We sell camera drones to travelling photographers and small film crews. They want one aircraft that goes in a shoulder bag and replaces three lenses. We need a foldable camera quadcopter drone.

1. Volume: 300,000 a year. Factory cost aim: 350 US dollars, without the three cameras.
2. Take-off mass 1063 g with battery. It hovers on 127 W, for 45 minutes on one charge.
3. Any rotor must be able to give 9.7 N of thrust to hold the aircraft level in gusts. It flies in air moving at 25 m/s.
4. Folded, with propellers on, it fits a bag pocket of 290 x 170 x 140 mm. It opens by hand, without loose parts. Open, it stands no higher than 150 mm.
5. The camera head carries three modules that we have already chosen. The main one has a 19 mm barrel, is 27 mm long with a 24 x 20 mm sensor housing, and weighs 30 g. The two telephotos have 12 mm barrels, are 26 and 28 mm long with 13 x 11.5 mm housings, and weigh 9 and 10 g.
6. All three stay steady in flight, tilt from straight down to 60 degrees up, and can roll a full turn within one shot, at 100 degrees a second.
7. It senses obstacles on every side, and ahead in the dark.
8. Users change battery and propellers without tools. A propeller must not fit a motor that turns the wrong way.
9. The battery is 14.32 V nominal, to suit our charging hub. It also charges in the aircraft from a 65 W, 20 V USB-C supply within 2.5 hours. Footage goes on a microSD card.
10. Dry weather, -10 to 40 °C, including ten minutes switched on while standing on the ground.

The maker is a consumer electronics firm with its own moulding, machining, casting and board assembly. Its regular suppliers cover sheet metal, composites, forging, extrusion, sintered and turned parts, rubber, springs, optics, motors and cells.

# The design

## Power sets the propellers

At 1063 g each rotor carries 1.063 x 9.81 / 4 = 2.6 N. With 267 mm propellers the ideal power is about 11.4 W a rotor, 45 W in all. I take 42% for propeller, motor and controller together, and 19 W for electronics: 127 W. Ideal power goes with one over the diameter, so I want the largest propeller that fits. At 267 mm the front and rear discs just overlap in plan (centres 263 mm apart), but the front ones run some 40 mm higher.

Four 3.58 V cells in series give 14.32 V. At 6.654 Ah that is 95.3 Wh, or 0.75 h at 127 W.

A 700 rpm/V motor gives 0.0136 N m/A, so 0.2 N m at its 15 A limit. At 9.7 N the ideal power is 82 W; with a propeller efficiency of 60% and 7500 rpm that takes 136 W / 785 rad/s = 0.17 N m, for short gusts only, as the motor is rated 0.08 N m continuously. All four at 9.7 N would draw over 50 A; the pack is limited to 30 A, which leaves about 6.3 N each together. One rotor can still reach 9.7 N.

## Four arms on a short body

| Choice | Taken | Rejected, and why |
|---|---|---|
| Rear fold | About a crosswise axis, down and forward | Upright axes all round: the hinges are 115 mm apart along the body and the arms about 150 long, so the rear arm would run into the front hinge |
| Arms | Moulded, glass-filled nylon | Carbon tube with bonded ends: stiffer, but it adds a bonding step to 1.2 million arms a year, against the cost aim |
| Gimbal order | Roll, tilt, then a small pan inside the ball | Pan outermost: it needs a hanging arm and room to swing. The aircraft itself can turn instead |
| Roll wiring | Twisting harness with a stop | Slip ring: dearer, and it must pass three camera links |

The front arms swing back 108 degrees. The rear arms turn 178 degrees, down and forward, to lie along the body's lower flanks, and are folded first. Rear thrust therefore presses each open rear arm onto its stop.

The body stands 12 degrees nose-up on two front legs and two tail feet, and hovers at the same angle, so it lies flatter to the air when it leans into fast flight. The ball's middle is 92 mm above the floor.

Full thrust puts 9.7 N x 103 mm = 1.0 N m on a front tube just beyond its joint. With 1.1 mm walls that is about 6 MPa, so carbon isn't needed for strength.

## A hinge that snaps and stays

An open front arm must resist motor torque and wind. The motor gives 0.2 N m. Wind at 25 m/s has a pressure of 383 Pa; on arm, pod and leg it adds about 0.16 N m.

Fourteen disc springs press a sliding cam on two fixed teeth with 150 N. At a mean radius of 3.05 mm, flanks of 40 degrees with greased friction give 150 x 3.05 x tan 47° = 0.5 N m. Friction under the pin's head adds 0.06.

Steel wings meet steel lugs at each stop. On a rear arm thrust acts 134 mm from the hinge axis: 1.3 N m. The cam adds 0.3. That is 216 N on one lug, and about 350 MPa at its root, which hardened steel carries. Plastic stops of that size would not.

Front thrust tries to tip the hinge base, with about 60 N in each of two screws. Two ribs under each front seat and a bulkhead across the frame take that bending from side to side.

## Three cameras in one ball

The ball has a 30.5 mm radius. Roll covers 540 degrees and tilt -164 to 160. A loose stop ring adds two 270-degree travels. The harness twists over 35 mm, by 270 degrees each way from straight; a strand 1.3 mm off the axis needs only 0.5 mm more length, which a slack half turn gives.

Some 166 g moves in roll. Reaching 100 degrees/s in 0.05 s takes about 4 mN m, and 1 mm of imbalance 1.6. The motor is rated 30. Tilt needs about 3 of its 10 mN m. Four silicone dampers isolate the head.

## Hands, air and eyes

- **Propellers:** push down, twist 45 degrees. Barrels of 11 and 12.6 mm and lugs of 18 and 16.4 mm key the two hands.
- **Battery:** it slides out at the tail when two latches are pinched 2 mm. A key blocks an upside-down pack.
- **Cooling:** propellers move no air on the ground, so a 1 W blower feeds a finned heat sink. Each 2.5 W processor loses about 1 K across 0.5 mm of putty.
- **Sensing:** three fisheyes above, three below, a forward lidar with 25 m range and a downward range finder.

## Materials and processes at 300,000 a year

| Pieces | Material | Process and what it asks |
|---|---|---|
| Shells, nose cap, legs | PC-ABS | Moulded; 1.2 mm body walls, draft |
| Frame, knuckles, arms | PA6-GF30 | Moulded; long slides core the arms; skew hinge holes are drilled |
| Propeller hubs, caps, blades | PA6-GF30 | Moulded; blades fed at the root |
| Hinge bases, cams, sleeves, bushes | Stainless 420 | Metal injection moulded and hardened; milling over a million hinge sets would weigh on the cost aim |
| Hinge pins | 23MnB4 | Cold headed, rolled thread |
| Motor bases and bells, yoke, chassis, heat sink | Aluminium A380 | Die cast; working faces, holes and threads machined |
| Flux rings, gimbal cups | 11SMnPb30 | Turned; the steel closes the magnets' flux |
| Ball, yoke covers | PC | Moulded |
| Stop ring; dampers | Acetal; silicone | Moulded |

Bought: cells, cameras, stators, magnets, bearings, disc springs, blower, sensors and connectors.

## Leads, assembly and service

Motor leads run through each hinge's ring room and the arm to the power board under the battery. The front leads keep a slack loop for folding. Flexes plug into the main board above the battery.

Motors, hinge cartridges and arms are built aside and pinned to the frame. Next come power board and belly, then battery cage, main board and cooler. The finished gimbal goes on with its nose cap while the roof is off, so its plugs stay within reach. The upper shell closes the body.

An arm comes off its knuckle with two screws. Its motor leads are soldered, though, so replacing it means opening the belly, and for a front arm, whose antenna plugs into the main board under the heat sink, the roof and the heat sink too.

## Check against the brief

| Need | Verdict |
|---|---|
| 300,000 a year | Processes suit it |
| Cost | Not costed; moulded arms, moulded steel hinges and the plain harness serve it. Pieces, bought parts and assembly must be priced against 350 dollars before release |
| 1063 g | Missed: estimated 1160 g, to be weighed. Before release 97 g must come off, by magnesium in place of the aluminium castings and by lighter steel parts and mouldings, with their strength, stiffness and cooling worked out again, or the buyer must agree to a heavier aircraft with a shorter flight. None of this lightening is in the model yet: it still has the aluminium castings and the heavier steel parts and mouldings |
| 127 W, 45 min | Missed: about 142 W at that mass, so 95.3 / 142 = 40 min to empty; only at 1063 g do 127 W and 45 min return, with nothing to spare, so the 42% taken for the drive must be tested in hover |
| 9.7 N at any rotor | The motor's peak torque suffices for gusts; to be tested. Not all four at once |
| 25 m/s | Hinge holds 0.55 against 0.36 N m, to which the turning propeller's drag must still be added; flight to be tested |
| Folded pocket | Met: about 256 x 150 x 127 mm. Opening by hand is met too: about 6 N at the pod, and every part stays on its hinge |
| Open height | Met: 135 mm |
| Cameras, tilt, roll, speed | The three modules sit in the ball at the given sizes. Ranges met; 100 degrees/s within motor torque; steadiness to be tested |
| Obstacles | Sensors cover all sides, the lidar also ahead in the dark; to be tested |
| Tool-free changes, keyed propellers | Met: a pinch and a twist; a wrong hub fouls its seat by at least 0.5 mm a side |
| 14.32 V, microSD | Met: 4 x 3.58 V, and a card socket at the tail. For the contacts' fit in the charging hub I need the buyer's drawing |
| USB-C charge | 95.3 Wh / 58 W = 1.6 h plus taper; to be tested |
| -10 to 40 °C, on the ground | Not shown: chip temperatures after ten minutes at 40 °C and the cells' voltage under load at -10 °C must be worked out, then tested |

Weak spots, still open:

- The steel hinges and gimbal cups cost mass, and so flight time, even once lightened.
- A front motor may rise some 7 mm at full thrust, an estimate to be tested; its effect on control must be worked out.
- The window is clear for all cameras over only 15 degrees of pan each way.
- The harness's twisting life is unproven; cycling it from stop to stop must show it before release.
- Each cell must hold 23.8 Wh in 72 g, or 331 Wh/kg, more than common pouch cells give; heavier cells would add to the missed mass, so the supplier must first confirm weight and capacity.

design.py (build123d, millimetres) builds the pieces and their assembly, and ends with product, the parts list, where each made piece names the folder of its shop programs. Its other words: bodies: what moves as one, the first standing still; joins: how the copies of a body hold; joints: a tree, each at 0 in the pose drawn; stops: copies that meet at the end of a range; followers: pushed along until they touch; springs: their two ends; cables: drawn only; order: each copy with the way it comes from, and how far; show: about six seconds of the product at work; pushed: stays until it is moved on; yearly: how many are made in a year; spec: the ratings, loads, sizes and flows of such a product; drives: what moves each axis; tools: tool points with their payload; balances: it walks, flies, swims or balances. Part 1 of 4:

FILE: design.py
"""Folding camera quadcopter of 1063 g with a ball gimbal.

Body pieces are drawn in the body's frame: origin in the middle of the ball, x right, y forward, z up.
Arms, motors and gimbal drives are drawn about their own axes. Corners are numbered
1 front right, 2 front left, 3 rear right, 4 rear left.
"""

import functools
import math

from build123d import *


# ---- Stance
PITCH = 12  # the body stands and hovers nose-up
BALL_AHEAD, BALL_HIGH = 148, 92  # the ball's middle from the middle of the rotors, and over the floor
SIDES = (1, -1)

WALL = 1.2
SEAM = 0.2
SHUT_OFF = 4  # degrees from the pull, where a mould's steel shuts on steel
ROOT_R, TIGHT_R = WALL / 2, 0.4  # of the mouldings' inside corners, and of those that another piece lies close to
PART_Y, PART_Z, PART_RISE = -50, 14, 0.082  # the plane between upper shell and middle frame
FLOOR_Z, FLOOR_TOP = -28.5, -27.2  # the middle frame's floor
NOSE_BACK, TAIL = -42.7, -208
LIP_Y, LIP_RAKE, LIP_R = -23, 0.25, 140  # the nose's raked and rounded front edge
STATIONS = [-8 - 5.6 * k for k in range(41)]  # they run on past the tail, where the skin is cut square
RIM = [(-8, 35.5), (-24, 38.4), (-42, 41.6), (-49, 43.9), (-55, 46.1), (-60, 45.6), (-68, 42.9), (-78, 38.3), (-86, 35.8),
       (-100, 35.1), (-125, 34.5), (-150, 33.6), (-160, 38.6), (-168, 43.2), (-175, 44.9), (-185, 43.6), (-192, 39.9),
       (-198, 36.6), (-208, 27.2), (-214, 24.6), (-232, 24)]  # y, half width
# y, bulge of the flank, shoulder x and z, bulge of the band, crease x, middle z, crown
DECK = [(-8, 1.9, 27, 29.5, 1.0, 15.5, 40.5, 3.2), (-24, 1.8, 29.5, 32.5, 1.2, 16.5, 43.4, 2.8),
        (-42, 1.2, 33.5, 35.5, 1.6, 17.3, 45.8, 1.9), (-56, 0.6, 35, 36, 2.0, 17.7, 46.8, 1.4),
        (-70, 0.3, 33.5, 38.5, 1.6, 17.8, 47, 1.1), (-90, 0.3, 32.6, 39.5, 1.3, 17.8, 47, 1),
        (-124, 0.3, 31.5, 38.5, 1.3, 17.7, 45.8, 1), (-150, 0.3, 30.3, 36.8, 1.3, 17.5, 43.8, 1),
        (-173, 1.5, 28.5, 34.5, 1.0, 17.3, 40.5, 1), (-188, 2.2, 28, 30.5, 1.0, 17, 36.3, 1),
        (-198, 1.4, 27.3, 22.5, 1.2, 17, 28.3, 0.7), (-208, 0.1, 26.2, 12, 1.7, 17, 17.4, 0.3),
        (-214, 0.1, 23.7, 9, 1.2, 16, 13.5, 0.3), (-232, 0.1, 23, 8, 1.2, 16, 12, 0.3)]
BELLY = [(-8, 1.2, 29.5, -15.5, 1.6, 14, -30, 2.5), (-24, 1.3, 32, -17.5, 1.8, 15, -33, 2.4),
         (-42, 1.2, 34.5, -18, 2.0, 17, -36.5, 1.6), (-56, 0.8, 34.5, -18, 2.3, 19, -38.6, 1),
         (-72, 0, 32, -18, 2.4, 19.5, -39.6, 0.6), (-90, 0, 31.5, -18, 2.4, 20, -40, 0.5),
         (-150, 0, 30.6, -18, 2.3, 20, -40, 0.5), (-175, 0, 33.5, -18, 1.6, 19, -40, 0.5),
         (-194, 0.3, 34.5, -17, 1.6, 18, -38.5, 0.5), (-208, 0, 26.7, -22.5, 2, 18, -30.4, 0.1),
         (-214, 0, 24, -22.5, 1.5, 16, -28.5, 0.1), (-232, 0, 23.4, -22.5, 1.5, 16, -28, 0.1)]
TONGUE = [(0, -21.2), (8, -21.6), (14.6, -22.6), (17.2, -24.4), (27, -39.2), (30.5, NOSE_BACK)]  # the seam behind the nose cap
GATE_LIP_W, GATE_LIP_L, GATE_LIP_Z, GATE_LIP_H = 7, 2, 40.4, 1.9  # under the tongue's tip: the upper shell fills through it, clear of the nose cap
SCOOP = [(34.2, -44), (34.9, -36.5), (38.2, -40.3), (38.4, -44)]  # air inlets on the nose's shoulders
SCOOP_TAIL = [(34.3, -42), (34.1, -46.5), (35.4, -46.5), (38.6, -42)]  # they run out in the upper shell
DISH = [(39.9, -5), (39.6, -14), (38.8, -18.5), (36.7, -23.5), (32.8, -31), (29.6, -41.3)]  # r, y of the yoke's room
DISH_HOLE = 44
VENT_Y, VENT_W, VENT_L, VENT_FINS, VENT_PITCH = -193.6, 45, 8, 9, 4.2
VENT_NOSE, VENT_R, VENT_INLET = 3.8, 2, 18.4  # its pointed ends, and half the width that the air duct feeds
FLAP_Y, FLAP_W = -199.2, 37
FLAP_PEGS, FLAP_PEG_D = [(s * 15, -202) for s in SIDES], 2.25  # soft pegs in holes of 2
FOOT_X, FOOT_Y, PAD_L, PAD_W, PAD_T = 17, -197, 7.5, 5.5, 1.5  # belly feet

# ---- Fisheye cameras: x, y and the z of their seats
EYE_D, EYE_H, EYE_BASE = 13.8, 17, 12
TOP_EYES = [(26.2, -59.6, 39.8), (-26.2, -59.6, 39.8), (0, -124, 35.5)]
LOW_EYES = [(15, -57, -30), (-15, -57, -30), (0, -182, -30)]
BLEND_R = 0.5  # where a camera's turret or a foot meets the skin
KEY_FLAT = 0.6  # on a camera's barrel and in its seat
RANGER_Y = -71  # infrared sensor and landing light

# ---- Screws in plastic and light metal, and where they stand
PILOT, METAL_PILOT, CLEAR, HEAD_ROOM, BOSS, SHELL_GRIP = 1.35, 1.5, 2, 3.6, 3.8, 1.6
NOSE_TOP, NOSE_LOW = (29.3, 33.3), (31.5, -16)  # x, z
SHELL_SCREWS = [(s * x, y) for x, y in ((36, -51), (37.5, -168)) for s in SIDES]
BELLY_SCREWS = [(s * x, y) for x, y in ((19.5, -72.5), (17, -173)) for s in SIDES]
DECK_SCREWS = [(s * 27.7, y) for y in (-92, -165) for s in SIDES]
POWER_SCREWS = [(s * 17.3, y) for y in (-92, -162.8) for s in SIDES]
PORT_SCREWS = [(s * 17, -189) for s in SIDES]
TOP_BRACKET_SCREWS = [(s * 12.6, y) for y in (-66, -124) for s in SIDES]
LOW_BRACKET_SCREWS = [(s * 12.5, RANGER_Y) for s in SIDES]

# ---- Levels of the inside
DECK_Z, MAIN_Z, PORT_Z, POWER_Z = 15.3, 18, 20, -32.3
BOARD_T = 1
SINK_Z, SINK_TOP, FIN_TOP, DUCT_TOP, BRACKET_Z, BRACKET_T = 22, 23.5, 31.5, 32.9, 34, 1.5
CHIPS, CHIP_W, CHIP_T, PAD_GAP = [(0, -120), (0, -150)], 15, 1.7, 0.5
CHARGER, CHARGER_W, CHARGER_T = (3.6, -187.1), 5, 0.9  # on the port board, bedded in putty under a tab of the heat sink
TAB_X, TAB_W, PUTTY_L, TAB_T, PUTTY_T = 2.9, 7.8, 7, 1.6, CHARGER_T + PAD_GAP  # the tab lies between the charger's coil and the card socket
CAN_Y, CAN_W, CAN_L, CAN_H, CAN_T = -90, 26, 20, 2.6, 0.3
FAN_Y, FAN_W = -89.5, 35
GNSS_Y = -145
USB_X, USB_FRONT, GRILLE_Z = 8, -199.3, 24.7
CARD_DEPTH = 13.7  # of the microSD socket: the flap shuts over the card's end
IMU_Y = -68
ESC_Y, ESC_ROW, ESC_PAD_X = (-110, -143), 8.8, 17.6  # the motor leads' pads on the power board

# ---- Sockets. What is fitted after the heat sink plugs in beside it, on the main board's wings
WING_X = 26.3
MAIN_SOCKETS = {"range finder": (-15, -67), "left low eye": (-7.5, -67), "inertial": (0, -67), "right low eye": (7.5, -67), "lidar": (15, -67), "compass": (-15, -74),
                "power": (17.5, -83), "rear eye": (15, -177), "ports": (-13, -177),
                "gimbal": (-WING_X, -100), "left top eye": (-WING_X, -108), "main camera": (-WING_X, -116), "medium tele camera": (-WING_X, -124), "tele camera": (-WING_X, -132),
                "satellite": (WING_X, -100), "blower": (WING_X, -108), "right top eye": (WING_X, -116), "middle eye": (WING_X, -124)}
AERIAL_SOCKETS = {"leg": (16.5, -93.5), "cage": (16.5, -99), "duct": (WING_X, -152)}  # on each side
POWER_SOCKETS = {"main": (0, -79.8), "front light": (17.4, -82), "rear light": (10.5, -164), "Hall switch": (0, -164)}
GIMBAL_SOCKETS = {"roll": (-14, 8.5), "tilt": (14, 8.5), "pan": (-14, -3), "main": (-14, -12)}  # x, z
PORT_SOCKET = (-7, -186.5)

# ---- Battery
PACK_Z, PACK_W, PACK_H, PACK_FRONT, PACK_BACK, PACK_WALL = -6, 25, 21, -88, -216.3, 1
PACK_LEAD_IN = 1.5  # the bevel round its nose
CELL_W, CELL_L, CELL_T, CELL_Y, CELL_TABS = 45, 100, 8.6, -145, (-17, -8.5, 0, 8.5, 17)
CELL_PAD = PACK_H - PACK_WALL - 2 * CELL_T  # foam of 4 as squeezed; the two pads give another 3.2, so the cells may swell by 9%
PACK_BOARD_Y, PACK_LIPS = CELL_Y - CELL_L / 2, (-185, -145, -105)
LATCH_FRONT, CATCH_Y, PAD_FRONT, LATCH_BACK, LATCH_PLAY = -198.05, -201.5, -203.2, -212.4, 0.15  # the barb lies between the first two, the finger's pad between the next
LATCH_H, LATCH_TRAVEL, LATCH_SPRING_Y, LATCH_STEM, LATCH_T = 13, 2, -204.7, 2.9, 2.2
PAD_X, PAD_RIBS, FINGER_ROOM = 22.8, (-205, -206.6, -208.2), 8  # the pad is square to the pinch; the tail is notched so far below its middle
LATCH_SPRING = dict(wire=0.4, outer=4, active_coils=4, free_length=8.5, fitted_length=6.2)
LATCH_SEAT_X = PAD_X - LATCH_T - LATCH_SPRING["fitted_length"]
CHARGE_LIGHTS, PIPE_D, PIPE_GAP = (7.3, 9.7), 1.4, 2  # x of the lights on each side of the button; the board's chips pass their pipes on the way in
BLADES, BLADE_PITCH, KEY_X = 10, 2.6, 13.6  # contacts of the battery connector, and the key that stops a pack that is upside down
SOCKET_W, SOCKET_FLANGE, FLANGE_BACK = 15, 17.2, PACK_FRONT - 3  # half widths of the pack's socket
PLUG_BACK, PLUG_FRONT, PLUG_FOOT = PACK_FRONT + 0.3, PACK_FRONT + 7, 17.2
PLUG_POSTS, PLUG_POST_D = [(s * 11, (PLUG_BACK + PLUG_FRONT) / 2) for s in SIDES], 4.5
THERMISTOR, PACK_DATA_PADS = (-10, -14.7), (-3.4, -14.7)  # x, z of two leads' pads on the battery board

# ---- Arms: where the arm's line crosses its hinge, its heading, and the motor's lean outward and forward
FRONT_ROOT, FRONT_HEADING, FRONT_LEAN, FRONT_LENGTH = (42.3, -68, -2), 21.7, (-5, 11), 147
REAR_ROOT, REAR_HEADING, REAR_LEAN, REAR_LENGTH = (36.6, -183, -9.8), -40.5, (3, 17), 152
REAR_SKEW, REAR_DIP = 22.5, 1  # the rear hinge's axis, forward of crosswise and downward
FRONT_FOLD, REAR_FOLD = 108, 178
FRONT_SEAT, REAR_SEAT = 7.5, 3.5  # from the crossing to the frame's seat
BULKHEAD_Y, BULKHEAD_TOP, BULKHEAD_T = -75.4, 4, 1  # a cross wall on the front arms' line takes their bending from one hinge to the other
BULKHEAD_DIP, DIP_R = [(31, BULKHEAD_TOP), (23.5, -9)], 5  # x, z of its top edge, which dips where the harnesses and the leads cross it
GUSSET_YS, GUSSET_ROOT, GUSSET_TIP, GUSSET_H, GUSSET_T = (-61.6, BULKHEAD_Y), 29, 40.5, 11, 1.6  # two ribs under each front seat, from x to x
FRONT_JOINT, REAR_JOINT, JOINT_SLANT = 22.8, 25.4, 1.07  # the slanted seam between knuckle and arm
# from the root: half width, half height, fullness
FRONT_TUBE = [(10.8, 8.5, 6.8, 2.6), (128, 7.9, 6.1, 2.6), (134, 9.2, 6.1, 2.6), (140, 12.5, 6.1, 2.6)]
REAR_TUBE = [(10.8, 7.7, 7.7, 2), (133, 5.9, 6.1, 2.4), (139, 7.4, 6.1, 2.5), (145, 11.5, 6.1, 2.6)]
FRONT_NECK = [(0, -10, 5.5, 7.2, 4), (11, -9, 5.2, 7.1, 3.4), (19, -8.5, 6.2, 6.9, 2.8), (28, -8.4, 8.4, 6.7, 2.6), (34, -8.4, 8.4, 6.7, 2.6)]  # x, y0, y1, half height, fullness
TUBE_WALL, SPIGOT, CHANNEL = 1.1, 21, 8
ARM_SCREWS = [(9, 2.3), (16.5, 2.3)]  # beyond the seam
POD_R, POD_TOP, POD_LOW, POD_SEAT, POD_FLOOR = 15.8, 1.2, -6.5, -1.5, -3.5  # the rim leaves the gap under the bell open: the motor draws its air there
POD_CAP_LOW, WELL_LOW = -20, -36
POD_SCREWS = [(4, s * 10.8) for s in SIDES]
BUMPER, BUMPER_H = (-18.5, -12, 6, 8.7), 1.2  # a rib where a rear arm meets its pod: from and to along the arm, then across it
FLARE_END = 13.2  # from the motor's axis: above the rim the tube ends square, not in a feather edge
LENS_W, LENS_H, LENS_R = 13, 5, 16.7
POD_SCREW_Z, LIGHT_X = POD_LOW - 1.3, 12.6  # where the screws' heads bear, and the back of a light's lens
# z, middle x and y, half length, half width
LEG = [(POD_LOW, 0, 0, 15.6, 15.6), (-13, 0, 0, 15, 15), (-17.5, -1.6, 1.4, 12.5, 12.5), (-25, -4.1, 3.7, 9, 8.7),
       (-38, -5.5, 5.2, 6.8, 6.2), (-90, -6.6, 6.8, 4.3, 3.6)]
LIDAR_X, LIDAR_Z, LIDAR_W = -6, -22, 8
COMPASS_W, COMPASS_T, COMPASS_DOWN = 3, 1, 23  # in the left leg below the antenna's middle, far from motor and battery leads

# ---- Hinge cartridge, from its seat along its axis
# 150 N on flanks of 40 degrees hold an arm open with 0.6 N m; a motor's peak torque and the wind at 25 m/s give 0.4. It folds with 6 N at the pod
# Cam, discs, pin and sleeve are packed with PTFE grease (friction 0.12); run dry, the arm still folds with 25 N
HUB_R, HUB_BORE, HUB_LOW, HUB_ROOF, HUB_TOP = 10.3, 9.1, 0.2, 12.7, 14.9
FLANGE_T, HINGE_PCR, LUG_SPAN, LUG_TOP, RIB_LOW, WIRE_R = 1.6, 6.8, 35, 5.5, 3.3, 7.4
SEAT_T, SEAT_HOLE = 4.2, 7  # the frame's seat, and its hole for the base's pilot
HINGE_SCREWS, HINGE_PEGS, PEG_D, PEG_L = (60, 180, 300), (120, 240), 2.5, 3  # angles; the pegs take the arm's torque into the frame
SLEEVE_BORE, SLEEVE_R, SLEEVE_LOW, SLEEVE_DRAFT, BARREL_R = 8.5, 5.05, 1.7, 0.55, 5.95
WING_R, WING_T, WING_TOP = 8.65, 1.2, {True: 10.5, False: 7.5}  # the sleeve's two stops, as tall as the front and the rear hub allow
CAM_D, CAM_FLOOR, CAM_RISE, CAM_T = SLEEVE_BORE - 0.06, 2.4, 1, 2.5
EAR_W, EAR_R, EAR_LOW, EAR_TOP = 2.2, 4.9, 1.5, 3.9
CAM_FLANK, CAM_TOOTH, CAM_PRELOAD = 22, 12, 5  # degrees: of a flank, of a tooth's tip, and how far up the flank the open arm meets its stop
BUSH_LOW, BUSH_NECK, BUSH_BORE = 12.1, 7.6, 4.03
PIN_D, PIN_SHOULDER, PIN_NECK = 4, -1, 13.7
PIN_THREAD, PIN_PITCH, PIN_TIP, PIN_KEY, PIN_SOCKET = 3, 0.5, -5.4, 2, 1.6  # M3, with a socket for a 2 mm hexagon key
PIN_RUN_OUT, BASE_RELIEF = -2.2, -2.4  # where the pin's thread ends, and where the base's begins
PIN_HEAD = [(4.5, PIN_NECK), (4.5, PIN_NECK + 0.5), (3.4, PIN_NECK + 1), (0, PIN_NECK + 1)]
HEAD_SEAT, HEAD_PLAY = PIN_NECK - 0.1, 0.15  # the head bears on the bush, and clears the knuckle that it keeps on
FRONT_LUG, REAR_LUG, FRONT_WIRE, MAGNET_ANGLE = 3, 89, 130, 185  # angles from the open arm
CAM_LIFT = CAM_RISE * CAM_PRELOAD / CAM_FLANK
DISCS, DISC_D, DISC_BORE, DISC_T, DISC_FREE = 14, 8, 4.2, 0.4, 0.6  # DIN 2093 A 8: the stack is 8.4 long when free, 6.2 at the lobes' tips, and flat at 5.6
STACK_L = BUSH_LOW - CAM_FLOOR - CAM_LIFT - CAM_T

# ---- Rotor motor, from the arm's middle plane
BELL_D, BELL_LOW, BELL_JOINT, BELL_TOP = 27.8, 2.6, 13.2, 15.6
BASE_TOP, TOWER_D, TOWER_TOP, MOTOR_PCR, SEAT_PCR = 1.2, 11.4, 12.3, 8, 6.4
STATOR_D, STATOR_Z, STATOR_H, RING_BORE = 23, 3.6, 7, 25.7
SHAFT_D, SHAFT_LOW, SHAFT_TOP, LOW_BEARING, BEARING_D, BEARING_W = 4, -3.3, 25, POD_SEAT, 9, 4
SHIM_T, CLIP_T, CLIP_GROOVE, GROOVE_D, PRESS = 0.3, 0.6, 0.7, 3.2, 0.03
GROOVE_LOW, GLUE_GAP = LOW_BEARING - SHIM_T - CLIP_T, 0.02
BEARING_PRESS = 0.01  # of every outer ring in its seat
LAND_R, BELL_SPIGOT = 3.9, 1.4  # between the bearings, and inside the flux ring

# ---- Propeller
PROP_D, PIVOT_R, HUB_L, HUB_W = 267, 7.5, 23.3, 17
SEAT_TOP, LUG_LOW, HOOK_LOW, HOOK_TOP, PLATE_LOW, PLATE_TOP, CAP_LOW, CAP_TOP = 17.6, 18.6, 19.9, 21.1, 21.8, 23.2, 25.9, 27.3
TWIST, DETENT = 45, 0.4  # of the bayonet; the hub can be pushed down 0.7
SEAT_SCREW_Z = SEAT_TOP - 1.1  # where the seat's screws bear: their heads lie under the hub's barrel when it is pushed home
# Radii of the hub's barrel and lugs for each hand: the fat barrel lands on the other seat's hooks, and the long lugs can't enter the other seat's wall
BAYONET = {1: (5.5, 9), -1: (6.3, 8.2)}
SEAT_VENTS = [(28, 62), (111, 152), (208, 242), (291, 332)]  # angles; they lie over the bell's windows
BOSS_TOP = SEAT_TOP + 0.7  # of the bell, on which the spring's end coil sits tight
ROOT_T = 2.4
BLADE_EDGE = 0.9  # the least that the mould fills
PROP_SPRING = dict(wire=0.6, outer=7.2, active_coils=2, free_length=7, fitted_length=4.2)
# from the pivot: leading edge, trailing edge, angle, thickness, camber
BLADE = [(1, 3.5, -3.5, 0, 2.3, 0), (10, 4, -4.2, 1, 2.3, 0), (18, 8, -9.5, 15, 2.2, 0.4), (30, 11.5, -14.5, 21, 2, 1),
         (45, 11.3, -15, 20, 1.8, 1.1), (70, 9, -13, 16, 1.5, 0.9), (95, 6.2, -10.3, 13, 1.3, 0.7), (112, 3.2, -9, 11, 1.1, 0.5),
         (121, -0.8, -8.8, 10, 1, 0.2), (PROP_D / 2 - PIVOT_R - 0.3, -5, -8.6, 10, 1, 0)]
PROP_ANGLES = (28, -28, -18, 18)  # of each propeller from its arm
HANDS = (1, -1, -1, 1)  # 1 turns anticlockwise, seen from above

# ---- Gimbal
BALL_R, BALL_SIDE, BALL_FACE, BALL_FULL, WINDOW_D = 30.5, 25.7, 22, 1.1, 42.5
WINDOW_LEDGE = 0.8  # all three cameras look past it for 15 degrees of pan each way; the rest of the range is overtravel
BALL_GRIP, BALL_SCREWS = 1.5, [(18, 17.5), (-18, 17.5), (0, -25.3)]  # x, z
BALL_SLOTS, BALL_SLOT_PITCH, BALL_SLOT_R = 9, 3.2, 26.4
ROLL_RANGE, TILT_RANGE, PAN_RANGE = (-90, 450), (-164, 160), (-22, 22)
ROLL_Y, TILT_X, PAN_Z = -40, 21.9, 16.7  # the back faces of the three rotor cups
YOKE = [(36, -9.6), (37.8, -12.5), (38, -16.5), (35.2, -23.3), (29.5, -31), (20, -37.9), (13, -39.5)]
YOKE_R, YOKE_H, CHEEK_T, CHEEK_R = 31.7, 7.5, 1.3, 9
DAMPERS = [(x * 18.4, z * 18.4) for x in SIDES for z in SIDES]  # x, z
CARRIER_T, GIMBAL_POSTS, GIMBAL_BOARD_Y = 1.6, [(0, 14.5), (0, -14.5)], -57
HARNESS_HOLE, HARNESS_TURN = 5, -75  # the harness runs through the gimbal board, and turns back there
MAIN_LENS, TELE_LENSES, LENS_FRONT = (0, -8.6, 19), [(7, 7.6, 12), (-7, 7.6, 12)], 15  # x, z, diameter
CHASSIS_T, CHASSIS_FRONT, CHASSIS_BACK, CAMERA_COLLAR = 1.4, 13.5, 10.9, 0.8
TILT_LUG, TAIL_R = 184, 19  # the tilt stop's angle from the top, and the reach of the pan stop's finger
# Direct drives, from the back of the rotor cup
SMALL = dict(cup=21.6, cup_bore=20, floor=1.6, rim=6.2, spigot=7, stator=16.6, stack=2.4, gap=2, tower=9.2, plate=7.2, back=9.3, skirt=4.3,
             case=26, shaft=4, hollow=2.4, bearing=7, width=2, screw=1.6, cup_pcr=6.5, case_pcr=6.3, collar=0.8, float=0)
IDLER = {**SMALL, "shaft": 3.99, "float": 0.2}  # its shaft slides in the bearings, 0.2 outward and 0.4 inward, so the tilt motor alone locates the ball
LARGE = dict(cup=30, cup_bore=28, floor=2, rim=8.2, spigot=9, stator=24, stack=3.6, gap=2.4, tower=12.6, plate=9.4, back=12, skirt=3,
             case=34.6, shaft=6, hollow=3.8, bearing=10, width=2.5, screw=2, cup_pcr=9, case_pcr=10.5, collar=0, float=0)
COLLAR_T, PILOT_BORE, PILOT_L = 1.25, 5.6, 2.2  # of a cup's collar inside the ball, and of the ring that centres a case on its cheek
SPIGOT_L, SPIGOT_PLAY = 1.2, 0.02
STOP_TAB, STOP_LUG = 70, 20  # degrees of the stop ring's tab and of each lug beside it, which leave twice 270
ROLL_PAD_X = 15.3  # half the width of the roll motor's pad on the yoke, whose corners keep the stop ring on the cup
YOKE_BACK_T = 2  # under the heads of the roll motor's screws
CHEEK_X, PILOT_HOLE = TILT_X + SMALL["back"], SMALL["bearing"] - PRESS
CARRIER_Y = ROLL_Y - LARGE["back"]


# ======================================================================================== Drawing aids

def slope(degrees):
    return math.tan(math.radians(degrees))


def polar(r, degrees):
    return r * math.cos(math.radians(degrees)), r * math.sin(math.radians(degrees))


def both(points):
    """An outline from its right half."""
    return [*points, *((-x, y) for x, y in reversed(points) if x)]


def block(x0, x1, y0, y1, z0, z1):
    return Solid.make_box(abs(x1 - x0), abs(y1 - y0), abs(z1 - z0), Plane((min(x0, x1), min(y0, y1), min(z0, z1))))


def cone(root, tip, d, draft=0):
    """A round from root to tip, d across at the tip and drafted toward the root."""
    way = Vector(tip) - Vector(root)
    plane = Plane(root, z_dir=way)
    if draft:
        return Solid.make_cone(d / 2 + way.length * slope(draft), d / 2, way.length, plane)
    return Solid.make_cylinder(d / 2, way.length, plane)


def keyed(z0, z1, d, flat):
    """A round along z with a flat on +y, so far from its middle."""
    return cone((0, 0, z0), (0, 0, z1), d) & block(-d, d, -d, flat, z0, z1)


def boss(root, tip, d, draft=1):
    add(cone(root, tip, d, draft))


def bore(mouth, floor, d, draft=0):
    add(cone(mouth, floor, d, draft), mode=Mode.SUBTRACT)


def cut(*tools):
    add(tools, mode=Mode.SUBTRACT)


def keep(tool):
    add(tool, mode=Mode.INTERSECT)


def uprights(spots, root, tip, d, draft=0):
    """A pattern of rounds along z."""
    return [cone((x, y, root), (x, y, tip), d, draft) for x, y, *_ in spots]


def paired(*spots):
    return [(side * x, *rest) for x, *rest in spots for side in SIDES]


def facing(face, z, way):
    return Pos(0, 0, z) * (face if face.normal_at().Z * way > 0 else -face)


def plan(points, z, way=1, r=0):
    """A sketch of straight lines at height z that looks up (1) or down (-1), its corners rounded by r."""
    face = Face(Wire.make_polygon([(x, y, 0) for x, y in points]))
    return facing(face.fillet_2d(r, face.vertices()) if r else face, z, way)


def oblong(x0, x1, y0, y1, z, way=1, r=0):
    return plan(corners(x0, x1, y0, y1), z, way, r)


def sector(r0, r1, a0, a1, z, way=1):
    """A sketch of part of a ring."""
    arcs = [Edge.make_three_point_arc(*(polar(r, a) for a in (a0, (a0 + a1) / 2, a1))) for r in (r0, r1)]
    return facing(Face(Wire([*arcs, *(Edge.make_line(polar(r0, a), polar(r1, a)) for a in (a0, a1))])), z, way)


def drawn(sketch, amount, taper=0):
    """A sketch extruded with draft; a negative taper widens it."""
    prism = Solid.extrude(sketch, sketch.normal_at() * amount)
    walls = [f for f in prism.faces() if abs(f.normal_at().dot(sketch.normal_at())) < 0.5]
    return prism.draft(walls, Plane(sketch), taper) if taper else prism


def both_ways(points, height, taper=0.7):
    """An outline extruded up and down from the parting at z = 0, with draft."""
    return drawn(plan(points, 0, 1), height, taper).fuse(drawn(plan(points, 0, -1), height, taper))


def corners(x0, x1, y0, y1):
    return [(x0, y0), (x1, y0), (x1, y1), (x0, y1)]


def profile(*points):
    """A sketch of (r, z) points to revolve about Z."""
    return Face(Wire.make_polygon([(r, 0, z) for r, z in points]))


def oval(a, b, n=2):
    """A closed curve with half axes a and b; n = 2 is an ellipse, more is fuller."""
    turns = [math.radians(-90 + 18 * k) for k in range(20)]
    reach = [(abs(math.cos(t)) ** n + abs(math.sin(t)) ** n) ** (-1 / n) for t in turns]
    points = [Vector(a * r * math.cos(t), b * r * math.sin(t)) for r, t in zip(reach, turns)]
    return Wire([Edge.make_spline(points, periodic=True, parameters=list(range(21)))])


def eased(rows, at):
    """The row at a place between the given rows, on curves that never overshoot them."""
    rows = sorted(rows)
    rates = [[(v - u) / (b[0] - a[0]) for u, v in zip(a, b)] for a, b in zip(rows, rows[1:])]
    leans = [rates[0], *([2 * p * q / (p + q) if p * q > 0 else 0 for p, q in zip(a, b)] for a, b in zip(rates, rates[1:])), rates[-1]]
    k = min(max(sum(row[0] <= at for row in rows) - 1, 0), len(rows) - 2)
    h = rows[k + 1][0] - rows[k][0]
    t = (at - rows[k][0]) / h
    return [(1 + 2 * t) * (1 - t) ** 2 * a + t * (1 - t) ** 2 * h * p + t * t * (3 - 2 * t) * b + t * t * (t - 1) * h * q
            for a, b, p, q in zip(rows[k], rows[k + 1], leans[k], leans[k + 1])][1:]


def steps(first, last, count):
    return [first + (last - first) * k / (count - 1) for k in range(count)]


def inside_corners(piece):
    """The edges at which two faces of a piece meet in a sharp inside corner."""
    sides = {}
    for face in piece.faces():
        for edge in face.edges():
            sides.setdefault(edge, []).append((face.normal_at(edge @ 0.5), edge % 0.5))
    pairs = {edge: pair for edge, pair in sides.items() if len(pair) == 2}
    return ShapeList(edge for edge, ((a, along), (b, _)) in pairs.items() if a.dot(b) < 0.95 and a.cross(b).dot(along) < 0)


def other_hand(piece):
    with BuildPart() as part:
        add(piece)
        mirror(about=Plane.XZ, mode=Mode.REPLACE)
    return part.part


# ======================================================================================== Frames

BODY = Pos(0, BALL_AHEAD, BALL_HIGH) * Rot(PITCH, 0, 0)
BALL = Pos(0, BALL_AHEAD, BALL_HIGH)  # the cameras look level
FLIP = Rot(0, 180, 0)
BACKWARD = Rot(90, 0, 0)  # turns z to the tail
FORWARD = Rot(-90, 0, 0)


def frame(origin, x, z, side=1):
    """A frame given for the right side, or its counterpart on the left."""
    origin, x, z = (Vector(side * v.X, v.Y, v.Z) for v in map(Vector, (origin, x, z)))
    return Location(Plane(origin, x_dir=x, z_dir=z))


def arm_ways(heading, lean):
    """The way along an arm, and its motor's axis, which stands square on it."""
    out, ahead = (math.sin(math.radians(a)) for a in lean)
    up = Vector(out, ahead, math.sqrt(1 - out * out - ahead * ahead))
    x, y = polar(1, heading)
    return Vector(x, y, -(x * up.X + y * up.Y) / up.Z).normalized(), up


FRONT_WAY, FRONT_UP = arm_ways(FRONT_HEADING, FRONT_LEAN)
REAR_WAY, REAR_UP = arm_ways(REAR_HEADING, REAR_LEAN)
REAR_AXIS = Vector(*polar(1, REAR_SKEW), -slope(REAR_DIP)).normalized()
REAR_NORMAL = REAR_WAY.cross(REAR_AXIS).normalized()


def arm_frame(front, side=1):
    """At the root: x along the arm, z along the motor."""
    return frame(FRONT_ROOT, FRONT_WAY, FRONT_UP, side) if front else frame(REAR_ROOT, REAR_WAY, REAR_UP, side)


def knuckle_frame(front, side=1):
    """z is the way its mould opens; a rear knuckle has its hinge along x."""
    return arm_frame(True, side) if front else frame(REAR_ROOT, REAR_AXIS, REAR_NORMAL, side)


def neck_frame(front, side=1):
    return arm_frame(True, side) if front else frame(REAR_ROOT, REAR_WAY, REAR_NORMAL, side)


def hub_frame(front, side=1):
    """On the hinge's seat: z along its axis, x toward the open arm."""
    if front:
        return arm_frame(True, side) * Pos(0, 0, -FRONT_SEAT)
    return frame(REAR_ROOT, REAR_AXIS.cross(REAR_NORMAL), REAR_AXIS, side) * Pos(0, 0, -REAR_SEAT)


def base_frame(front, side=1):
    return hub_frame(front, side) * Rot(0, 0, side * (FRONT_LUG if front else REAR_LUG))


def cam_notch(front):
    """The width of a notch's floor in a sliding cam. A front arm's teeth cross a lobe, and press it on either stop; a rear arm's reach the next notch."""
    return 180 - FRONT_FOLD + CAM_TOOTH - 2 * CAM_PRELOAD if front else CAM_TOOTH


def cam_angle(front):
    """The sliding cam from the open arm: the base's teeth stand part way up its flanks."""
    offset = (cam_notch(front) - CAM_TOOTH) / 2 + CAM_PRELOAD
    return FRONT_LUG - offset if front else REAR_LUG + offset


def point(place, x=0, y=0, z=0):
    return (place * Pos(x, y, z)).position


def way(place, x=0, y=0, z=1):
    return (point(place, x, y, z) - place.position).normalized()


def part_z(y):
    return PART_Z + PART_RISE * (y - PART_Y)


def over_parting(lift=0):
    """All that lies above the plane between upper shell and middle frame."""
    return Pos(0, PART_Y, PART_Z + lift) * Rot(math.degrees(math.atan(PART_RISE)), 0, 0) * block(-90, 90, -220, 90, 0, 90)


def under_foot(place):
    """The floor and a foot pad's thickness, as a piece at that place sees them."""
    return place.inverse() * block(-300, 300, -300, 300, -60, PAD_T)


# ======================================================================================== Skin

def skin_net(rows, y):
    """Control points (x, z) of the right half of a section, from its widest place to its middle."""
    up = 1 if rows is DECK else -1
    flank, xs, zs, band, xc, middle, crown = eased(rows, y)
    widest = part_z(y) if y <= NOSE_BACK else eased([(STATIONS[0], 6), (-24, 9.5), (NOSE_BACK, part_z(NOSE_BACK)), (-50, part_z(-50))], y)[0]
    a, b, c = Vector(eased(RIM, y)[0], widest), Vector(xs, zs), Vector(xc, middle - up * crown)
    pull = lambda p, q, bulge: (p + q) / 2 + Vector((q - p).Y, -(q - p).X).normalized() * 2 * bulge * up
    return [a, pull(a, b, flank), b, pull(b, c, band), c, Vector(0, middle + up * crown)]


def skin_edges(rows, y, wall, past):
    """The five curves of a half section, a wall inside the skin, run on past the widest place by a share of the flank."""
    up = 1 if rows is DECK else -1
    net, ahead, behind = (skin_net(rows, min(max(y + d, STATIONS[-1]), STATIONS[0])) for d in (0, 1, -1))
    run = min(y + 1, STATIONS[0]) - max(y - 1, STATIONS[-1])
    normals = [Vector((q - p).Y, -(q - p).X).normalized() * up for p, q in zip(net, net[1:])]
    normals = [normals[0], *normals, Vector(-normals[-1].X, normals[-1].Y)]
    for k, (m, n) in enumerate(zip(normals, normals[1:])):
        out = (m + n).normalized()
        net[k] -= out * wall * math.hypot(1, (ahead[k] - behind[k]).dot(out) / run) / out.dot(n)
    a, p, b = net[:3]
    net[:2] = a * (1 + past) ** 2 - p * 2 * past * (1 + past) + b * past ** 2, p * (1 + past) - b * past
    right, left = ([Vector(s * v.X, y, v.Y) for v in net] for s in SIDES)
    line = right + left[-2::-1]
    return [Edge.make_bezier(*line[k:k + 3]) for k in range(0, 10, 2)]


@functools.cache
def half_skin(upper, wall=0):
    """The body above or below its widest line, or the room a wall inside it."""
    sections = []
    for y in STATIONS:
        edges = skin_edges(DECK if upper else BELLY, y, wall, 0.04 + 0.04 * wall)
        keel = Vector(0, y, (edges[0] @ 0).Z + (20 + 10 * wall) * (-1 if upper else 1))
        sections.append(Wire([*edges, Edge.make_line(edges[-1] @ 1, keel), Edge.make_line(keel, edges[0] @ 0)]))
    return Solid.make_loft(sections)


@functools.cache
def nose_skin(wall=0):
    sections = []
    for y in STATIONS[:9]:
        top, low = (skin_edges(rows, y, wall, -0.01) for rows in (DECK, BELLY))
        sections.append(Wire([*top, Edge.make_line(top[-1] @ 1, low[-1] @ 1), *(e.reversed() for e in reversed(low)), Edge.make_line(low[0] @ 0, top[0] @ 0)]))
    return Solid.make_loft(sections)


def tongue(gap, *behind):
    """The outline of the upper shell's tongue, which lies in the nose cap."""
    return both([*((x * (1 + gap / 25), y + gap) for x, y in TONGUE), *behind])


def behind_lip(depth):
    return Pos(0, LIP_Y - depth, 0) * Rot(-math.degrees(math.atan(LIP_RAKE)), 0, 0) * cone((0, -LIP_R, -70), (0, -LIP_R, 70), 2 * LIP_R)


def dish(wall):
    """The room in which the yoke rolls, grown by a wall."""
    points = [Vector(r + wall, 0, y) for r, y in DISH[:-1]] + [Vector(DISH[-1][0] + wall, 0, DISH[-1][1] - wall * 7 / 6)]
    ends = [points[-1], Vector(0, 0, points[-1].Z), Vector(0, 0, points[0].Z), points[0]]
    face = Face(Wire([Edge.make_spline(points), *(Edge.make_line(a, b) for a, b in zip(ends, ends[1:]))]))
    return FORWARD * Rot(0, 0, 90) * Solid.revolve(face, 360, Axis.Z)


def turret(wall, depth, flare):
    """The raised collar round a fisheye, from its seat along its axis, or its room."""
    top = 12.6 - wall
    curve = Edge.make_bezier((8.3 - wall, 0, top), (9 - wall, 0, top - depth * 0.6), (flare - wall, 0, top - depth))
    ends = [curve @ 1, (flare - wall + 0.3, 0, top - depth - 9), (0, 0, top - depth - 9), (0, 0, top), curve @ 0]
    return Solid.revolve(Face(Wire([curve, *(Edge.make_line(a, b) for a, b in zip(ends, ends[1:]))])), 360, Axis.Z)


def top_turrets(wall):
    return [Pos(*eye) * Rot(0, 0, 100) * (turret(wall, 16, 10.3) if eye[0] else Pos(0, 0, 1) * turret(wall, 4.6, 10)) for eye in TOP_EYES]


def low_turrets(wall):
    return [Pos(*eye) * FLIP * Rot(0, 0, 100) * turret(wall, 4.5, 9.6) for eye in LOW_EYES]


def vent(gap, z, way=1):
    tip, flank = VENT_W / 2 + 0.8, VENT_W / 2 + 0.8 - VENT_NOSE
    outline = plan(both([(flank, VENT_Y + VENT_L / 2), (tip, VENT_Y), (flank, VENT_Y - VENT_L / 2)]), 0, 1, VENT_R)
    return facing(Face(outline.outer_wire().offset_2d(gap)), z, way)


def flap_outline(gap, z):
    return oblong(-FLAP_W / 2 - gap, FLAP_W / 2 + gap, TAIL - 5, FLAP_Y + gap, z, 1, 1.5)


def tunnel(gap=0):
    """The battery's way through the tail."""
    x, top, low, bevel = PACK_W + 0.3 + gap, DECK_Z + gap, FLOOR_TOP - gap, 2.5
    return drawn(BACKWARD * plan(both([(x - bevel, top), (x, top - bevel), (x, low + bevel), (x - bevel, low)]), -CATCH_Y - 4), 20)


def scoop_tails(gap=0):
    outlines = [plan([(side * x, y) for x, y in SCOOP_TAIL], 0).outer_wire().offset_2d(gap + 0.01, kind=Kind.INTERSECTION) for side in SIDES]
    return [drawn(facing(Face(outline), 20, 1), 25) for outline in outlines]


def finger_notch(side, gap=0):
    """Under the upper shell's rim, it lays a battery latch's pad open."""
    return drawn(oblong(side * (PACK_W - 1), side * 45, TAIL - 5, PAD_FRONT + gap, PACK_Z - FINGER_ROOM - gap), 20, -0.6)


def gate_lip():
    with BuildPart() as lip:
        add(drawn(oblong(-GATE_LIP_W / 2, GATE_LIP_W / 2, TONGUE[0][1] - GATE_LIP_L, TONGUE[0][1] + 1, GATE_LIP_Z), GATE_LIP_H, -2))
        extrude(plan(tongue(0), 0), 60, mode=Mode.INTERSECT)
    return lip.part


@functools.cache
def make_upper_shell():
    with BuildPart() as room:
        add([half_skin(True, WALL), *top_turrets(WALL)])
        lugs = [drawn(oblong(x - 2.1, x + 2.1, NOSE_BACK - 4.3, NOSE_BACK - 0.2, z - 2.3), 14, -1) for x, z in paired(NOSE_TOP)]
        cut(*lugs, *(cone((x, y, 45), (x, y, part_z(y) - 0.5), BOSS, 0.6) for x, y in SHELL_SCREWS))
    with BuildPart() as shell:
        add([half_skin(True), *top_turrets(0)])
        extrude(plan(tongue(0, (60, NOSE_BACK), (60, TAIL)), -30), 100, mode=Mode.INTERSECT)
        keep(over_parting())
        fillet(inside_corners(shell.part), BLEND_R)
        cut(room.part)
        fillet(inside_corners(shell.part).filter_by(lambda edge: edge.bounding_box().min.Z < NOSE_TOP[1] - 3), ROOT_R)  # along the shoulders and round the posts
        add(gate_lip())
        cut(*(cone((x, y, z + 8), (x, y, z + 20), EYE_D + 0.4) for x, y, z in TOP_EYES),
            drawn(vent(0.05, 15), 30), drawn(flap_outline(SEAM, 10), 30), tunnel(), *scoop_tails(),
            *(cone((x, NOSE_BACK + 1, z), (x, NOSE_BACK - 5, z), PILOT) for x, z in paired(NOSE_TOP)),
            *(cone((x, y, part_z(y) - 1), (x, y, part_z(y) + 5), PILOT) for x, y in SHELL_SCREWS))
        with Locations(TOP_EYES[2]), PolarLocations(0, 2, 90):  # horns that guard the middle lens
            add(lens_horn())
    return shell.part


def lens_horn():
    with BuildPart() as horn:
        revolve(profile((7.15, 13), (8.2, 13), (7.6, 15.6), (5, 17.3), (4.7, 16.3), (6.9, 14.6)), Axis.Z)
        add(drawn(plan([(4, -2.4), (9, -5), (9, 5), (4, 2.4)], 12), 7, 2), mode=Mode.INTERSECT)
    return horn.part


def nose_screws():
    return paired(NOSE_TOP, NOSE_LOW)


def nose_openings(gap=0):
    """For the upper shell's tongue, and the two scoops."""
    scoops = [Face(plan([(side * x, y) for x, y in SCOOP], 0).outer_wire().offset_2d(gap + 0.01, kind=Kind.INTERSECTION)) for side in SIDES]
    return [drawn(plan(tongue(SEAM + gap, (TONGUE[-1][0], -47)), 36.4 - gap), 15), *(drawn(facing(scoop, 20, 1), 25) for scoop in scoops)]


@functools.cache
def make_nose_cap():
    with BuildPart() as room:
        add([nose_skin(WALL), *nose_openings()])
        keep(behind_lip(5))
        cut(dish(WALL))
        cut(*(cone((x, -15, z), (x, -45, z), HEAD_ROOM + 2.1, 0.5) for x, z in nose_screws()))
    with BuildPart() as cap:
        add(nose_skin())
        keep(behind_lip(0) & block(-60, 60, NOSE_BACK, 0, -60, 60))
        cut(room.part)
        add([cone((x, -38, z + 1), (x, -30.5, z + 1), 4.4, 1) for x, z in paired(NOSE_TOP)])  # blisters over the upper screws
        cut(dish(0), cone((0, -38, 0), (0, -44, 0), DISH_HOLE))
        cut(*(cone((x, -10, z), (x, NOSE_BACK + WALL, z), HEAD_ROOM, 0.5) for x, z in nose_screws()),
            *(cone((x, -38, z), (x, -44, z), CLEAR) for x, z in nose_screws()),
            *(cone((x, -40, z), (x, -44, z), 4) for x, z in DAMPERS),
            *(drawn(BACKWARD * sector(24, 27.8, turn - 28, turn + 28, 40), 4) for turn in range(0, 360, 90)))  # air inlets
    return cap.part


# ---- Middle frame: an open tub that carries the hinges, the battery and the boards

def front_niche(side, upper, gap=0):
    """The flute in which a front knuckle turns, above or below its seat."""
    x, y = side * FRONT_ROOT[0], FRONT_ROOT[1]
    return cone((x, y, 20 if upper else -32), (x, y, -10), 24.6 + 2 * gap, 1)


def front_ramp(side, gap=0):
    """The flank's hollow behind a front hinge, in which the folded knuckle lies."""
    return drawn(plan([(side * (x - gap), y) for x, y in ((32.8, -72), (36, -96), (60, -96), (60, -72))], -8 - gap), 30, -0.6)


def rear_niche(side, wall=0):
    """The hollow under a rear wing, or that hollow with its wall."""
    seat, across = point(hub_frame(False)), Vector(*polar(1, REAR_SKEW + 90))
    ends = [seat - across * 24, seat + across * 11.3]
    points = [*((v.X, v.Y) for v in ends), (30.8, -150), (36, -136), (60, -136), (60, ends[0].Y)]
    grow = (seat.Z + 35) * slope(REAR_DIP) + wall
    outline = plan([(side * x, y) for x, y in points], -35).outer_wire().offset_2d(grow, kind=Kind.INTERSECTION)
    with BuildPart() as niche:
        add(drawn(facing(Face(outline), 0, 1), 55, REAR_DIP))
        if not wall:
            add(over_parting(-WALL - 0.1), mode=Mode.SUBTRACT)
    return niche.part

def front_shelf(side):
    seat = point(hub_frame(True, side))
    with BuildPart() as shelf:
        add(drawn(oblong(seat.X - side * 26, seat.X + side * 9.7, seat.Y - 9.7, seat.Y + 9.7, seat.Z + 4, -1, 9.6), 13, 4))
        add(hub_frame(True, side) * block(-30, 30, -30, 30, -SEAT_T, 0), mode=Mode.INTERSECT)
        add(cone((side * FRONT_ROOT[0], FRONT_ROOT[1], -30), (side * FRONT_ROOT[0], FRONT_ROOT[1], 5), 26), mode=Mode.INTERSECT)
    return shelf.part


def gusset(side, y):
    """A rib from the flank up to the underside of a front seat."""
    under = Plane(hub_frame(True, side)).offset(-SEAT_T).intersect(Axis((side * GUSSET_TIP, y, 0), (0, 0, 1))).Z
    with BuildPart() as rib:
        add(drawn(oblong(side * GUSSET_ROOT, side * GUSSET_TIP, y - GUSSET_T / 2, y + GUSSET_T / 2, under - GUSSET_H), GUSSET_H + 1, -1))
        with BuildSketch(Plane.XZ.offset(-y)):
            Polygon(*((side * x, under + z) for x, z in ((GUSSET_ROOT, -GUSSET_H), (GUSSET_TIP, 0.5), (GUSSET_ROOT, 0.5))[::side]), align=None)
        extrude(amount=GUSSET_T, both=True, mode=Mode.INTERSECT)
    return rib.part


def bulkhead():
    """The cross wall between the front hinges, rounded into a strip of the floor."""
    with BuildPart() as wall:
        add(drawn(oblong(-45, 45, BULKHEAD_Y - BULKHEAD_T / 2, BULKHEAD_Y + BULKHEAD_T / 2, BULKHEAD_TOP, -1), BULKHEAD_TOP - FLOOR_Z, -0.5))
        add(block(-47, 47, BULKHEAD_Y - 2, BULKHEAD_Y + 2, FLOOR_Z, FLOOR_TOP))
        fillet(inside_corners(wall.part), ROOT_R)
        with BuildSketch(Plane.XZ.offset(-BULKHEAD_Y)) as dip:
            Polygon(*both(BULKHEAD_DIP[::-1]), align=None)
            fillet(dip.vertices().group_by(Axis.Y)[0], DIP_R)
        extrude(amount=BULKHEAD_T, both=True, mode=Mode.SUBTRACT)
    return wall.part


def hinge_holes():
    """Every hole along a hinge's axis: its mouth, its way in and its size."""
    holes = []
    for front in (True, False):
        for side in SIDES:
            seat = base_frame(front, side)
            spots = [(*polar(HINGE_PCR, a), d) for angles, d in ((HINGE_SCREWS, PILOT), (HINGE_PEGS, PEG_D)) for a in angles]
            spots += [(0, 0, SEAT_HOLE)] + ([] if front else [(WIRE_R, 0, 3.4)])
            holes += [(point(seat, x, y), -way(seat), d) for x, y, d in spots]
    return holes


def frame_supports(side):
    """What stands in the tub on one side: walls round the niches, the rear hinge's pad, the latch's catch, a lug for the nose cap."""
    seat = point(hub_frame(False, side))
    pad = Pos(seat.X, seat.Y) * Rot(0, 0, 90 - side * (90 - REAR_SKEW)) * oblong(-SEAT_T - 0.3, 3, -9.3, 9.3, -30)
    return [*uprights([(side * FRONT_ROOT[0], FRONT_ROOT[1])], -32, 20, 27.6, 0.6), rear_niche(side, WALL + 0.1), drawn(pad, 45, 1),
            drawn(plan([(side * x, y) for x, y in ((30.6, -72), (33.8, -96), (45, -96), (45, -72))], -30), 50, 0.6),
            drawn(oblong(side * (PACK_W + 0.15), side * 40, TAIL - 3, CATCH_Y - LATCH_PLAY + (PACK_Z + 30) * slope(0.6), -30), 45, 0.6),
            drawn(oblong(side * (NOSE_LOW[0] - 2.5), side * 45, NOSE_BACK - 4.5, NOSE_BACK + 3, -30), NOSE_LOW[1] + 32.3, 1)]


def plug_foot(gap, z):
    return oblong(-PLUG_FOOT - gap, PLUG_FOOT + gap, PLUG_BACK - gap, PLUG_FRONT + gap, z, 1, 0.4 + gap)


def eye_pocket(up):
    """For a fisheye's base, from its seat."""
    return keyed(min(0, 2 * up), max(0, 2 * up), EYE_BASE + 0.1, EYE_BASE / 2 - KEY_FLAT + 0.05)


@functools.cache
def moulded_frame():
    towers = SHELL_SCREWS[:2]
    with BuildPart() as room:
        add(half_skin(False, WALL + 0.1))
        keep(block(-60, 60, -220, 0, FLOOR_TOP, 40))
        fillet(room.edges().group_by(Axis.Z)[0].sort_by(SortBy.LENGTH)[-2:], ROOT_R)  # where the flanks meet the floor
        cut(*frame_supports(1), *frame_supports(-1), bulkhead(), *uprights(towers, -30, 20, HEAD_ROOM + 2.3, 0.6),
            *uprights([(x + math.copysign(1.3, x), y - 3.5) for x, y in towers], -30, 20, 2.8, 0.6),  # ties them to the niches
            *uprights(DECK_SCREWS, -30, DECK_Z, BOSS, 0.55), *uprights(LOW_BRACKET_SCREWS, -30, FLOOR_Z + 4, BOSS, 1))
    with BuildPart() as tub:
        add(half_skin(False))
        keep(block(-60, 60, TAIL, NOSE_BACK, FLOOR_Z, 60))
        cut(over_parting())
        cut(*(niche for side in SIDES for niche in (front_niche(side, True), front_niche(side, False), front_ramp(side), rear_niche(side))))
        add([gusset(side, y) for side in SIDES for y in GUSSET_YS])
        cut(room.part)
        rear_eye = LOW_EYES[2]
        add([*(front_shelf(side) for side in SIDES), *(cone((x, y, part_z(y) - 0.6), (x, y, DECK_Z), BOSS - 0.1, 0.55) for x, y in DECK_SCREWS),
             *(cone((x, y, part_z(y) - 0.6), (x, y, part_z(y) - SHELL_GRIP), BOSS, 1) for x, y in SHELL_SCREWS[2:]),
             *uprights(POWER_SCREWS + BELLY_SCREWS, FLOOR_Z + 0.5, POWER_Z, BOSS, 1), *uprights([rear_eye], FLOOR_Z + 0.5, rear_eye[2] - 0.8, EYE_BASE + 2.3, 1)])
        fillet(inside_corners(tub.part).filter_by(GeomType.CIRCLE).filter_by(lambda edge: edge.is_closed), ROOT_R)  # the bosses' roots
        windows = [(-14.6, 14.6, PACK_FRONT - 5, PLUG_FRONT - 1), (-7, 7, PLUG_BACK, -76.3)]  # the battery connector's blades, and flexes
        windows += [(-12, 12, -123, -97), (-12, 12, -158, -132)]  # the power board's heat
        windows += [(side * x0, side * x1, y0, y1) for x0, x1, y0, y1 in ((19, 24, -86, -79), (20.5, 27.6, -194, -186)) for side in SIDES]  # motor leads
        cut(tunnel(), *map(finger_notch, SIDES), *(drawn(oblong(*window, FLOOR_Z - 1, 1, 1.5), 4) for window in windows), drawn(plug_foot(0.1, FLOOR_Z - 1), 4),
            *(cone((x, y, -32), (x, y, part_z(y) - SHELL_GRIP), HEAD_ROOM + 0.1, 0.6) for x, y in towers),
            *(cone((x, y, part_z(y) - 3), (x, y, part_z(y) + 1), CLEAR) for x, y in SHELL_SCREWS),
            *(cone((x, NOSE_BACK + 1, z), (x, NOSE_BACK - 5, z), PILOT) for x, z in paired(NOSE_LOW)),
            *uprights(DECK_SCREWS, DECK_Z + 1, DECK_Z - 6, PILOT), *uprights(POWER_SCREWS + BELLY_SCREWS + LOW_BRACKET_SCREWS, POWER_Z - 1, FLOOR_Z + 5, PILOT),
            Pos(*rear_eye) * eye_pocket(-1), *uprights(LOW_EYES[:2], FLOOR_Z - 1, FLOOR_TOP + 1, 6))
    return tub.part


def make_middle_frame():
    with BuildPart() as part:
        add(moulded_frame())
        # Drilled, as no slide runs askew
        cut(*(cone(mouth - inward * 0.5, mouth + inward * (SEAT_T + 0.8), d) for mouth, inward, d in hinge_holes()))
    return part.part


def belly_foot(side, wall):
    """A fin under the tail on which the aircraft stands, or its room."""
    rows = ((-31 + 3 * wall, 2, 4.4 + 0.2 * wall, 8.4 + 0.5 * wall), (-56, -0.3, 2.9, 3.6))
    with BuildPart() as fin:
        loft([Face(Pos(side * FOOT_X, FOOT_Y + ahead, z) * oval(a - wall, b - wall, 2.6)) for z, ahead, a, b in rows])
        add(Pos(0, 0, wall) * under_foot(BODY), mode=Mode.SUBTRACT)
    return fin.part


def sensor_window(gap, z):
    return oblong(-9 - gap, 9 + gap, RANGER_Y - 4.5 - gap, RANGER_Y + 4.5 + gap, z, 1, 2 + gap)


@functools.cache
def make_lower_shell():
    with BuildPart() as room:
        add([half_skin(False, WALL), *low_turrets(WALL), *(belly_foot(side, WALL) for side in SIDES)])
        cut(*uprights(BELLY_SCREWS, -45, POWER_Z, HEAD_ROOM + 2.3, 1))
    with BuildPart() as shell:
        add([half_skin(False), *low_turrets(0), *(belly_foot(side, 0) for side in SIDES)])
        keep(block(-60, 60, TAIL, NOSE_BACK, -70, FLOOR_Z))
        fillet(inside_corners(shell.part), BLEND_R)
        cut(room.part)
        fillet(inside_corners(shell.part), ROOT_R)
        slots = [drawn(oblong(-12, 12, y - 0.9, y + 0.9, -45, 1, 0.8), 10) for y in range(-104, -156, -6)]  # under the motor drivers
        cut(*uprights(LOW_EYES, -38, -50, EYE_D + 0.4), drawn(sensor_window(0.05, -45), 10), *slots,
            *uprights(BELLY_SCREWS, -45, POWER_Z - WALL, HEAD_ROOM, 1), *uprights(BELLY_SCREWS, -45, POWER_Z + 1, CLEAR))
    return shell.part


def make_sensor_cover():
    with BuildPart() as cover:
        extrude(sensor_window(0, -39.6), 1.3)
    return cover.part


def make_foot_pad():
    with BuildPart() as pad:
        with BuildSketch():
            SlotOverall(PAD_L, PAD_W)
        extrude(amount=PAD_T)
    return pad.part


def make_tail_grille():
    with BuildPart() as grille:
        add(drawn(vent(-0.1, GRILLE_Z), 14, -0.7))
        with BuildPart(mode=Mode.SUBTRACT):
            add(drawn(vent(-1.3, GRILLE_Z + WALL), 14, -0.7))
            add(drawn(oblong(-VENT_INLET, VENT_INLET, VENT_Y, VENT_Y + 6, GRILLE_Z + WALL), 14, -SHUT_OFF))
        for k in range(VENT_FINS):
            x = (k - (VENT_FINS - 1) / 2) * VENT_PITCH
            add(drawn(oblong(x - 0.65, x + 0.65, VENT_Y - 3.6, VENT_Y + 2.6, GRILLE_Z + 0.5), 11, 0.7))
        fillet(inside_corners(grille.part).group_by(Axis.Z)[0], TIGHT_R)
        add(half_skin(True, WALL / 4), mode=Mode.INTERSECT)
    return grille.part


def make_port_flap():
    with BuildPart() as room:
        add(half_skin(True, WALL))
        for x, y in FLAP_PEGS:
            cut(cone((x, y, 30), (x, y, DECK_Z + WALL), FLAP_PEG_D, 1), cone((x, y, DECK_Z + 2), (x, y, DECK_Z + 0.1), FLAP_PEG_D))
    with BuildPart() as flap:
        extrude(flap_outline(0, DECK_Z + 0.15), 20)
        add(half_skin(True), mode=Mode.INTERSECT)
        add(room.part, mode=Mode.SUBTRACT)
        cut(block(-30, 30, TAIL - 6, TAIL, 0, 40), block(-6, 6, TAIL - 1, TAIL + 0.9, 0, 40))  # with a nail notch
    return flap.part


# ======================================================================================== Inside of the body

def make_battery_cage():
    top = DECK_Z + WALL
    with BuildPart() as cage:
        extrude(plan(both([(20, -76), (30.2, -87), (30.2, -171), (24, -196), (18.5, -204.3)]), DECK_Z), WALL)
        for y in (-108, -142):
            extrude(oblong(-17, 17, y - 14, y + 14, DECK_Z - 1, 1, 4), 4, mode=Mode.SUBTRACT)
        for side in SIDES:
            add(drawn(oblong(side * (PACK_W + 0.2), side * (PACK_W + 1.4), -160, -97, DECK_Z, -1), 9, 0.7))  # guides
            add(drawn(oblong(side * 16.5, side * 21, PACK_FRONT, PACK_FRONT + 1.6, DECK_Z, -1), 8, 0.7))  # the battery's stops
        for x, y in PORT_SCREWS:
            boss((x, y, top), (x, y, PORT_Z), BOSS)
            bore((x, y, PORT_Z + 1), (x, y, DECK_Z - 1), PILOT)
        fillet(inside_corners(cage.part), ROOT_R)
        for x, y in DECK_SCREWS:
            boss((x, y, top), (x, y, MAIN_Z), 4.6)
            bore((x, y, DECK_Z - 1), (x, y, MAIN_Z + 1), CLEAR)
        for x, y in FLAP_PEGS:
            bore((x, y, DECK_Z - 1), (x, y, top + 1), 2)
        cut(*uprights(PLUG_POSTS, DECK_Z - 1, top + 1, PLUG_POST_D + 0.15))
    return cage.part


def board(outline, holes, r=2, thickness=BOARD_T):
    with BuildPart() as part:
        extrude(plan(outline, 0, 1, r), thickness)
        for x, y in holes:
            bore((x, y, -1), (x, y, 3), CLEAR)
    return part.part


MAIN_OUTLINE = both([(21, -63), (21, -86), (30.4, -86), (30.4, -171), (21, -171), (21, -181)])
POWER_OUTLINE = both([(20.5, -77.5), (20.5, -167)])
PORT_OUTLINE = both([(20, -183), (20, -198.3)])
GIMBAL_OUTLINE = both([(17, 17.5), (17, -17.5)])
PACK_OUTLINE = both([(22, 18), (22, -18)])
LIGHT_OUTLINE = both([(6.3, 2.3), (6.3, -2.3)])
ANTENNA_OUTLINE = both([(1.9, 21), (1.9, -21)])


def make_main_board():
    return board(MAIN_OUTLINE, DECK_SCREWS)


def make_power_board():
    return board(POWER_OUTLINE, POWER_SCREWS)


def make_port_board():
    return board(PORT_OUTLINE, PORT_SCREWS)


def make_gimbal_board():
    with BuildPart() as part:
        add(board(GIMBAL_OUTLINE, GIMBAL_POSTS))
        bore((0, 0, -1), (0, 0, 3), HARNESS_HOLE)
    return part.part


def make_battery_board():
    return board(PACK_OUTLINE, [])


def make_light_board():
    return board(LIGHT_OUTLINE, [], 0.5, 0.8)


def make_antenna():
    with BuildPart() as strip:
        extrude(plan(ANTENNA_OUTLINE, 0, 1, 0.5), 0.4)
    return strip.part


def make_shield_can():
    """A lid with four folded walls, which stand on z = 0."""
    inner = CAN_T
    with BuildPart() as can:
        for turn, half, length in ((0, CAN_W / 2, CAN_L - 2), (90, CAN_L / 2, CAN_W - 2)):
            with BuildSketch(Plane.XZ.rotated((0, 0, turn))) as section:
                Rectangle(2 * half, CAN_H, align=(Align.CENTER, Align.MIN))
                fillet(section.vertices().group_by(Axis.Y)[-1], inner + CAN_T)
                with Locations((0, CAN_H - CAN_T)):
                    RectangleRounded(2 * (half - CAN_T), 2 * CAN_H, inner, align=(Align.CENTER, Align.MAX), mode=Mode.SUBTRACT)
            extrude(amount=length / 2, both=True)
    return can.part
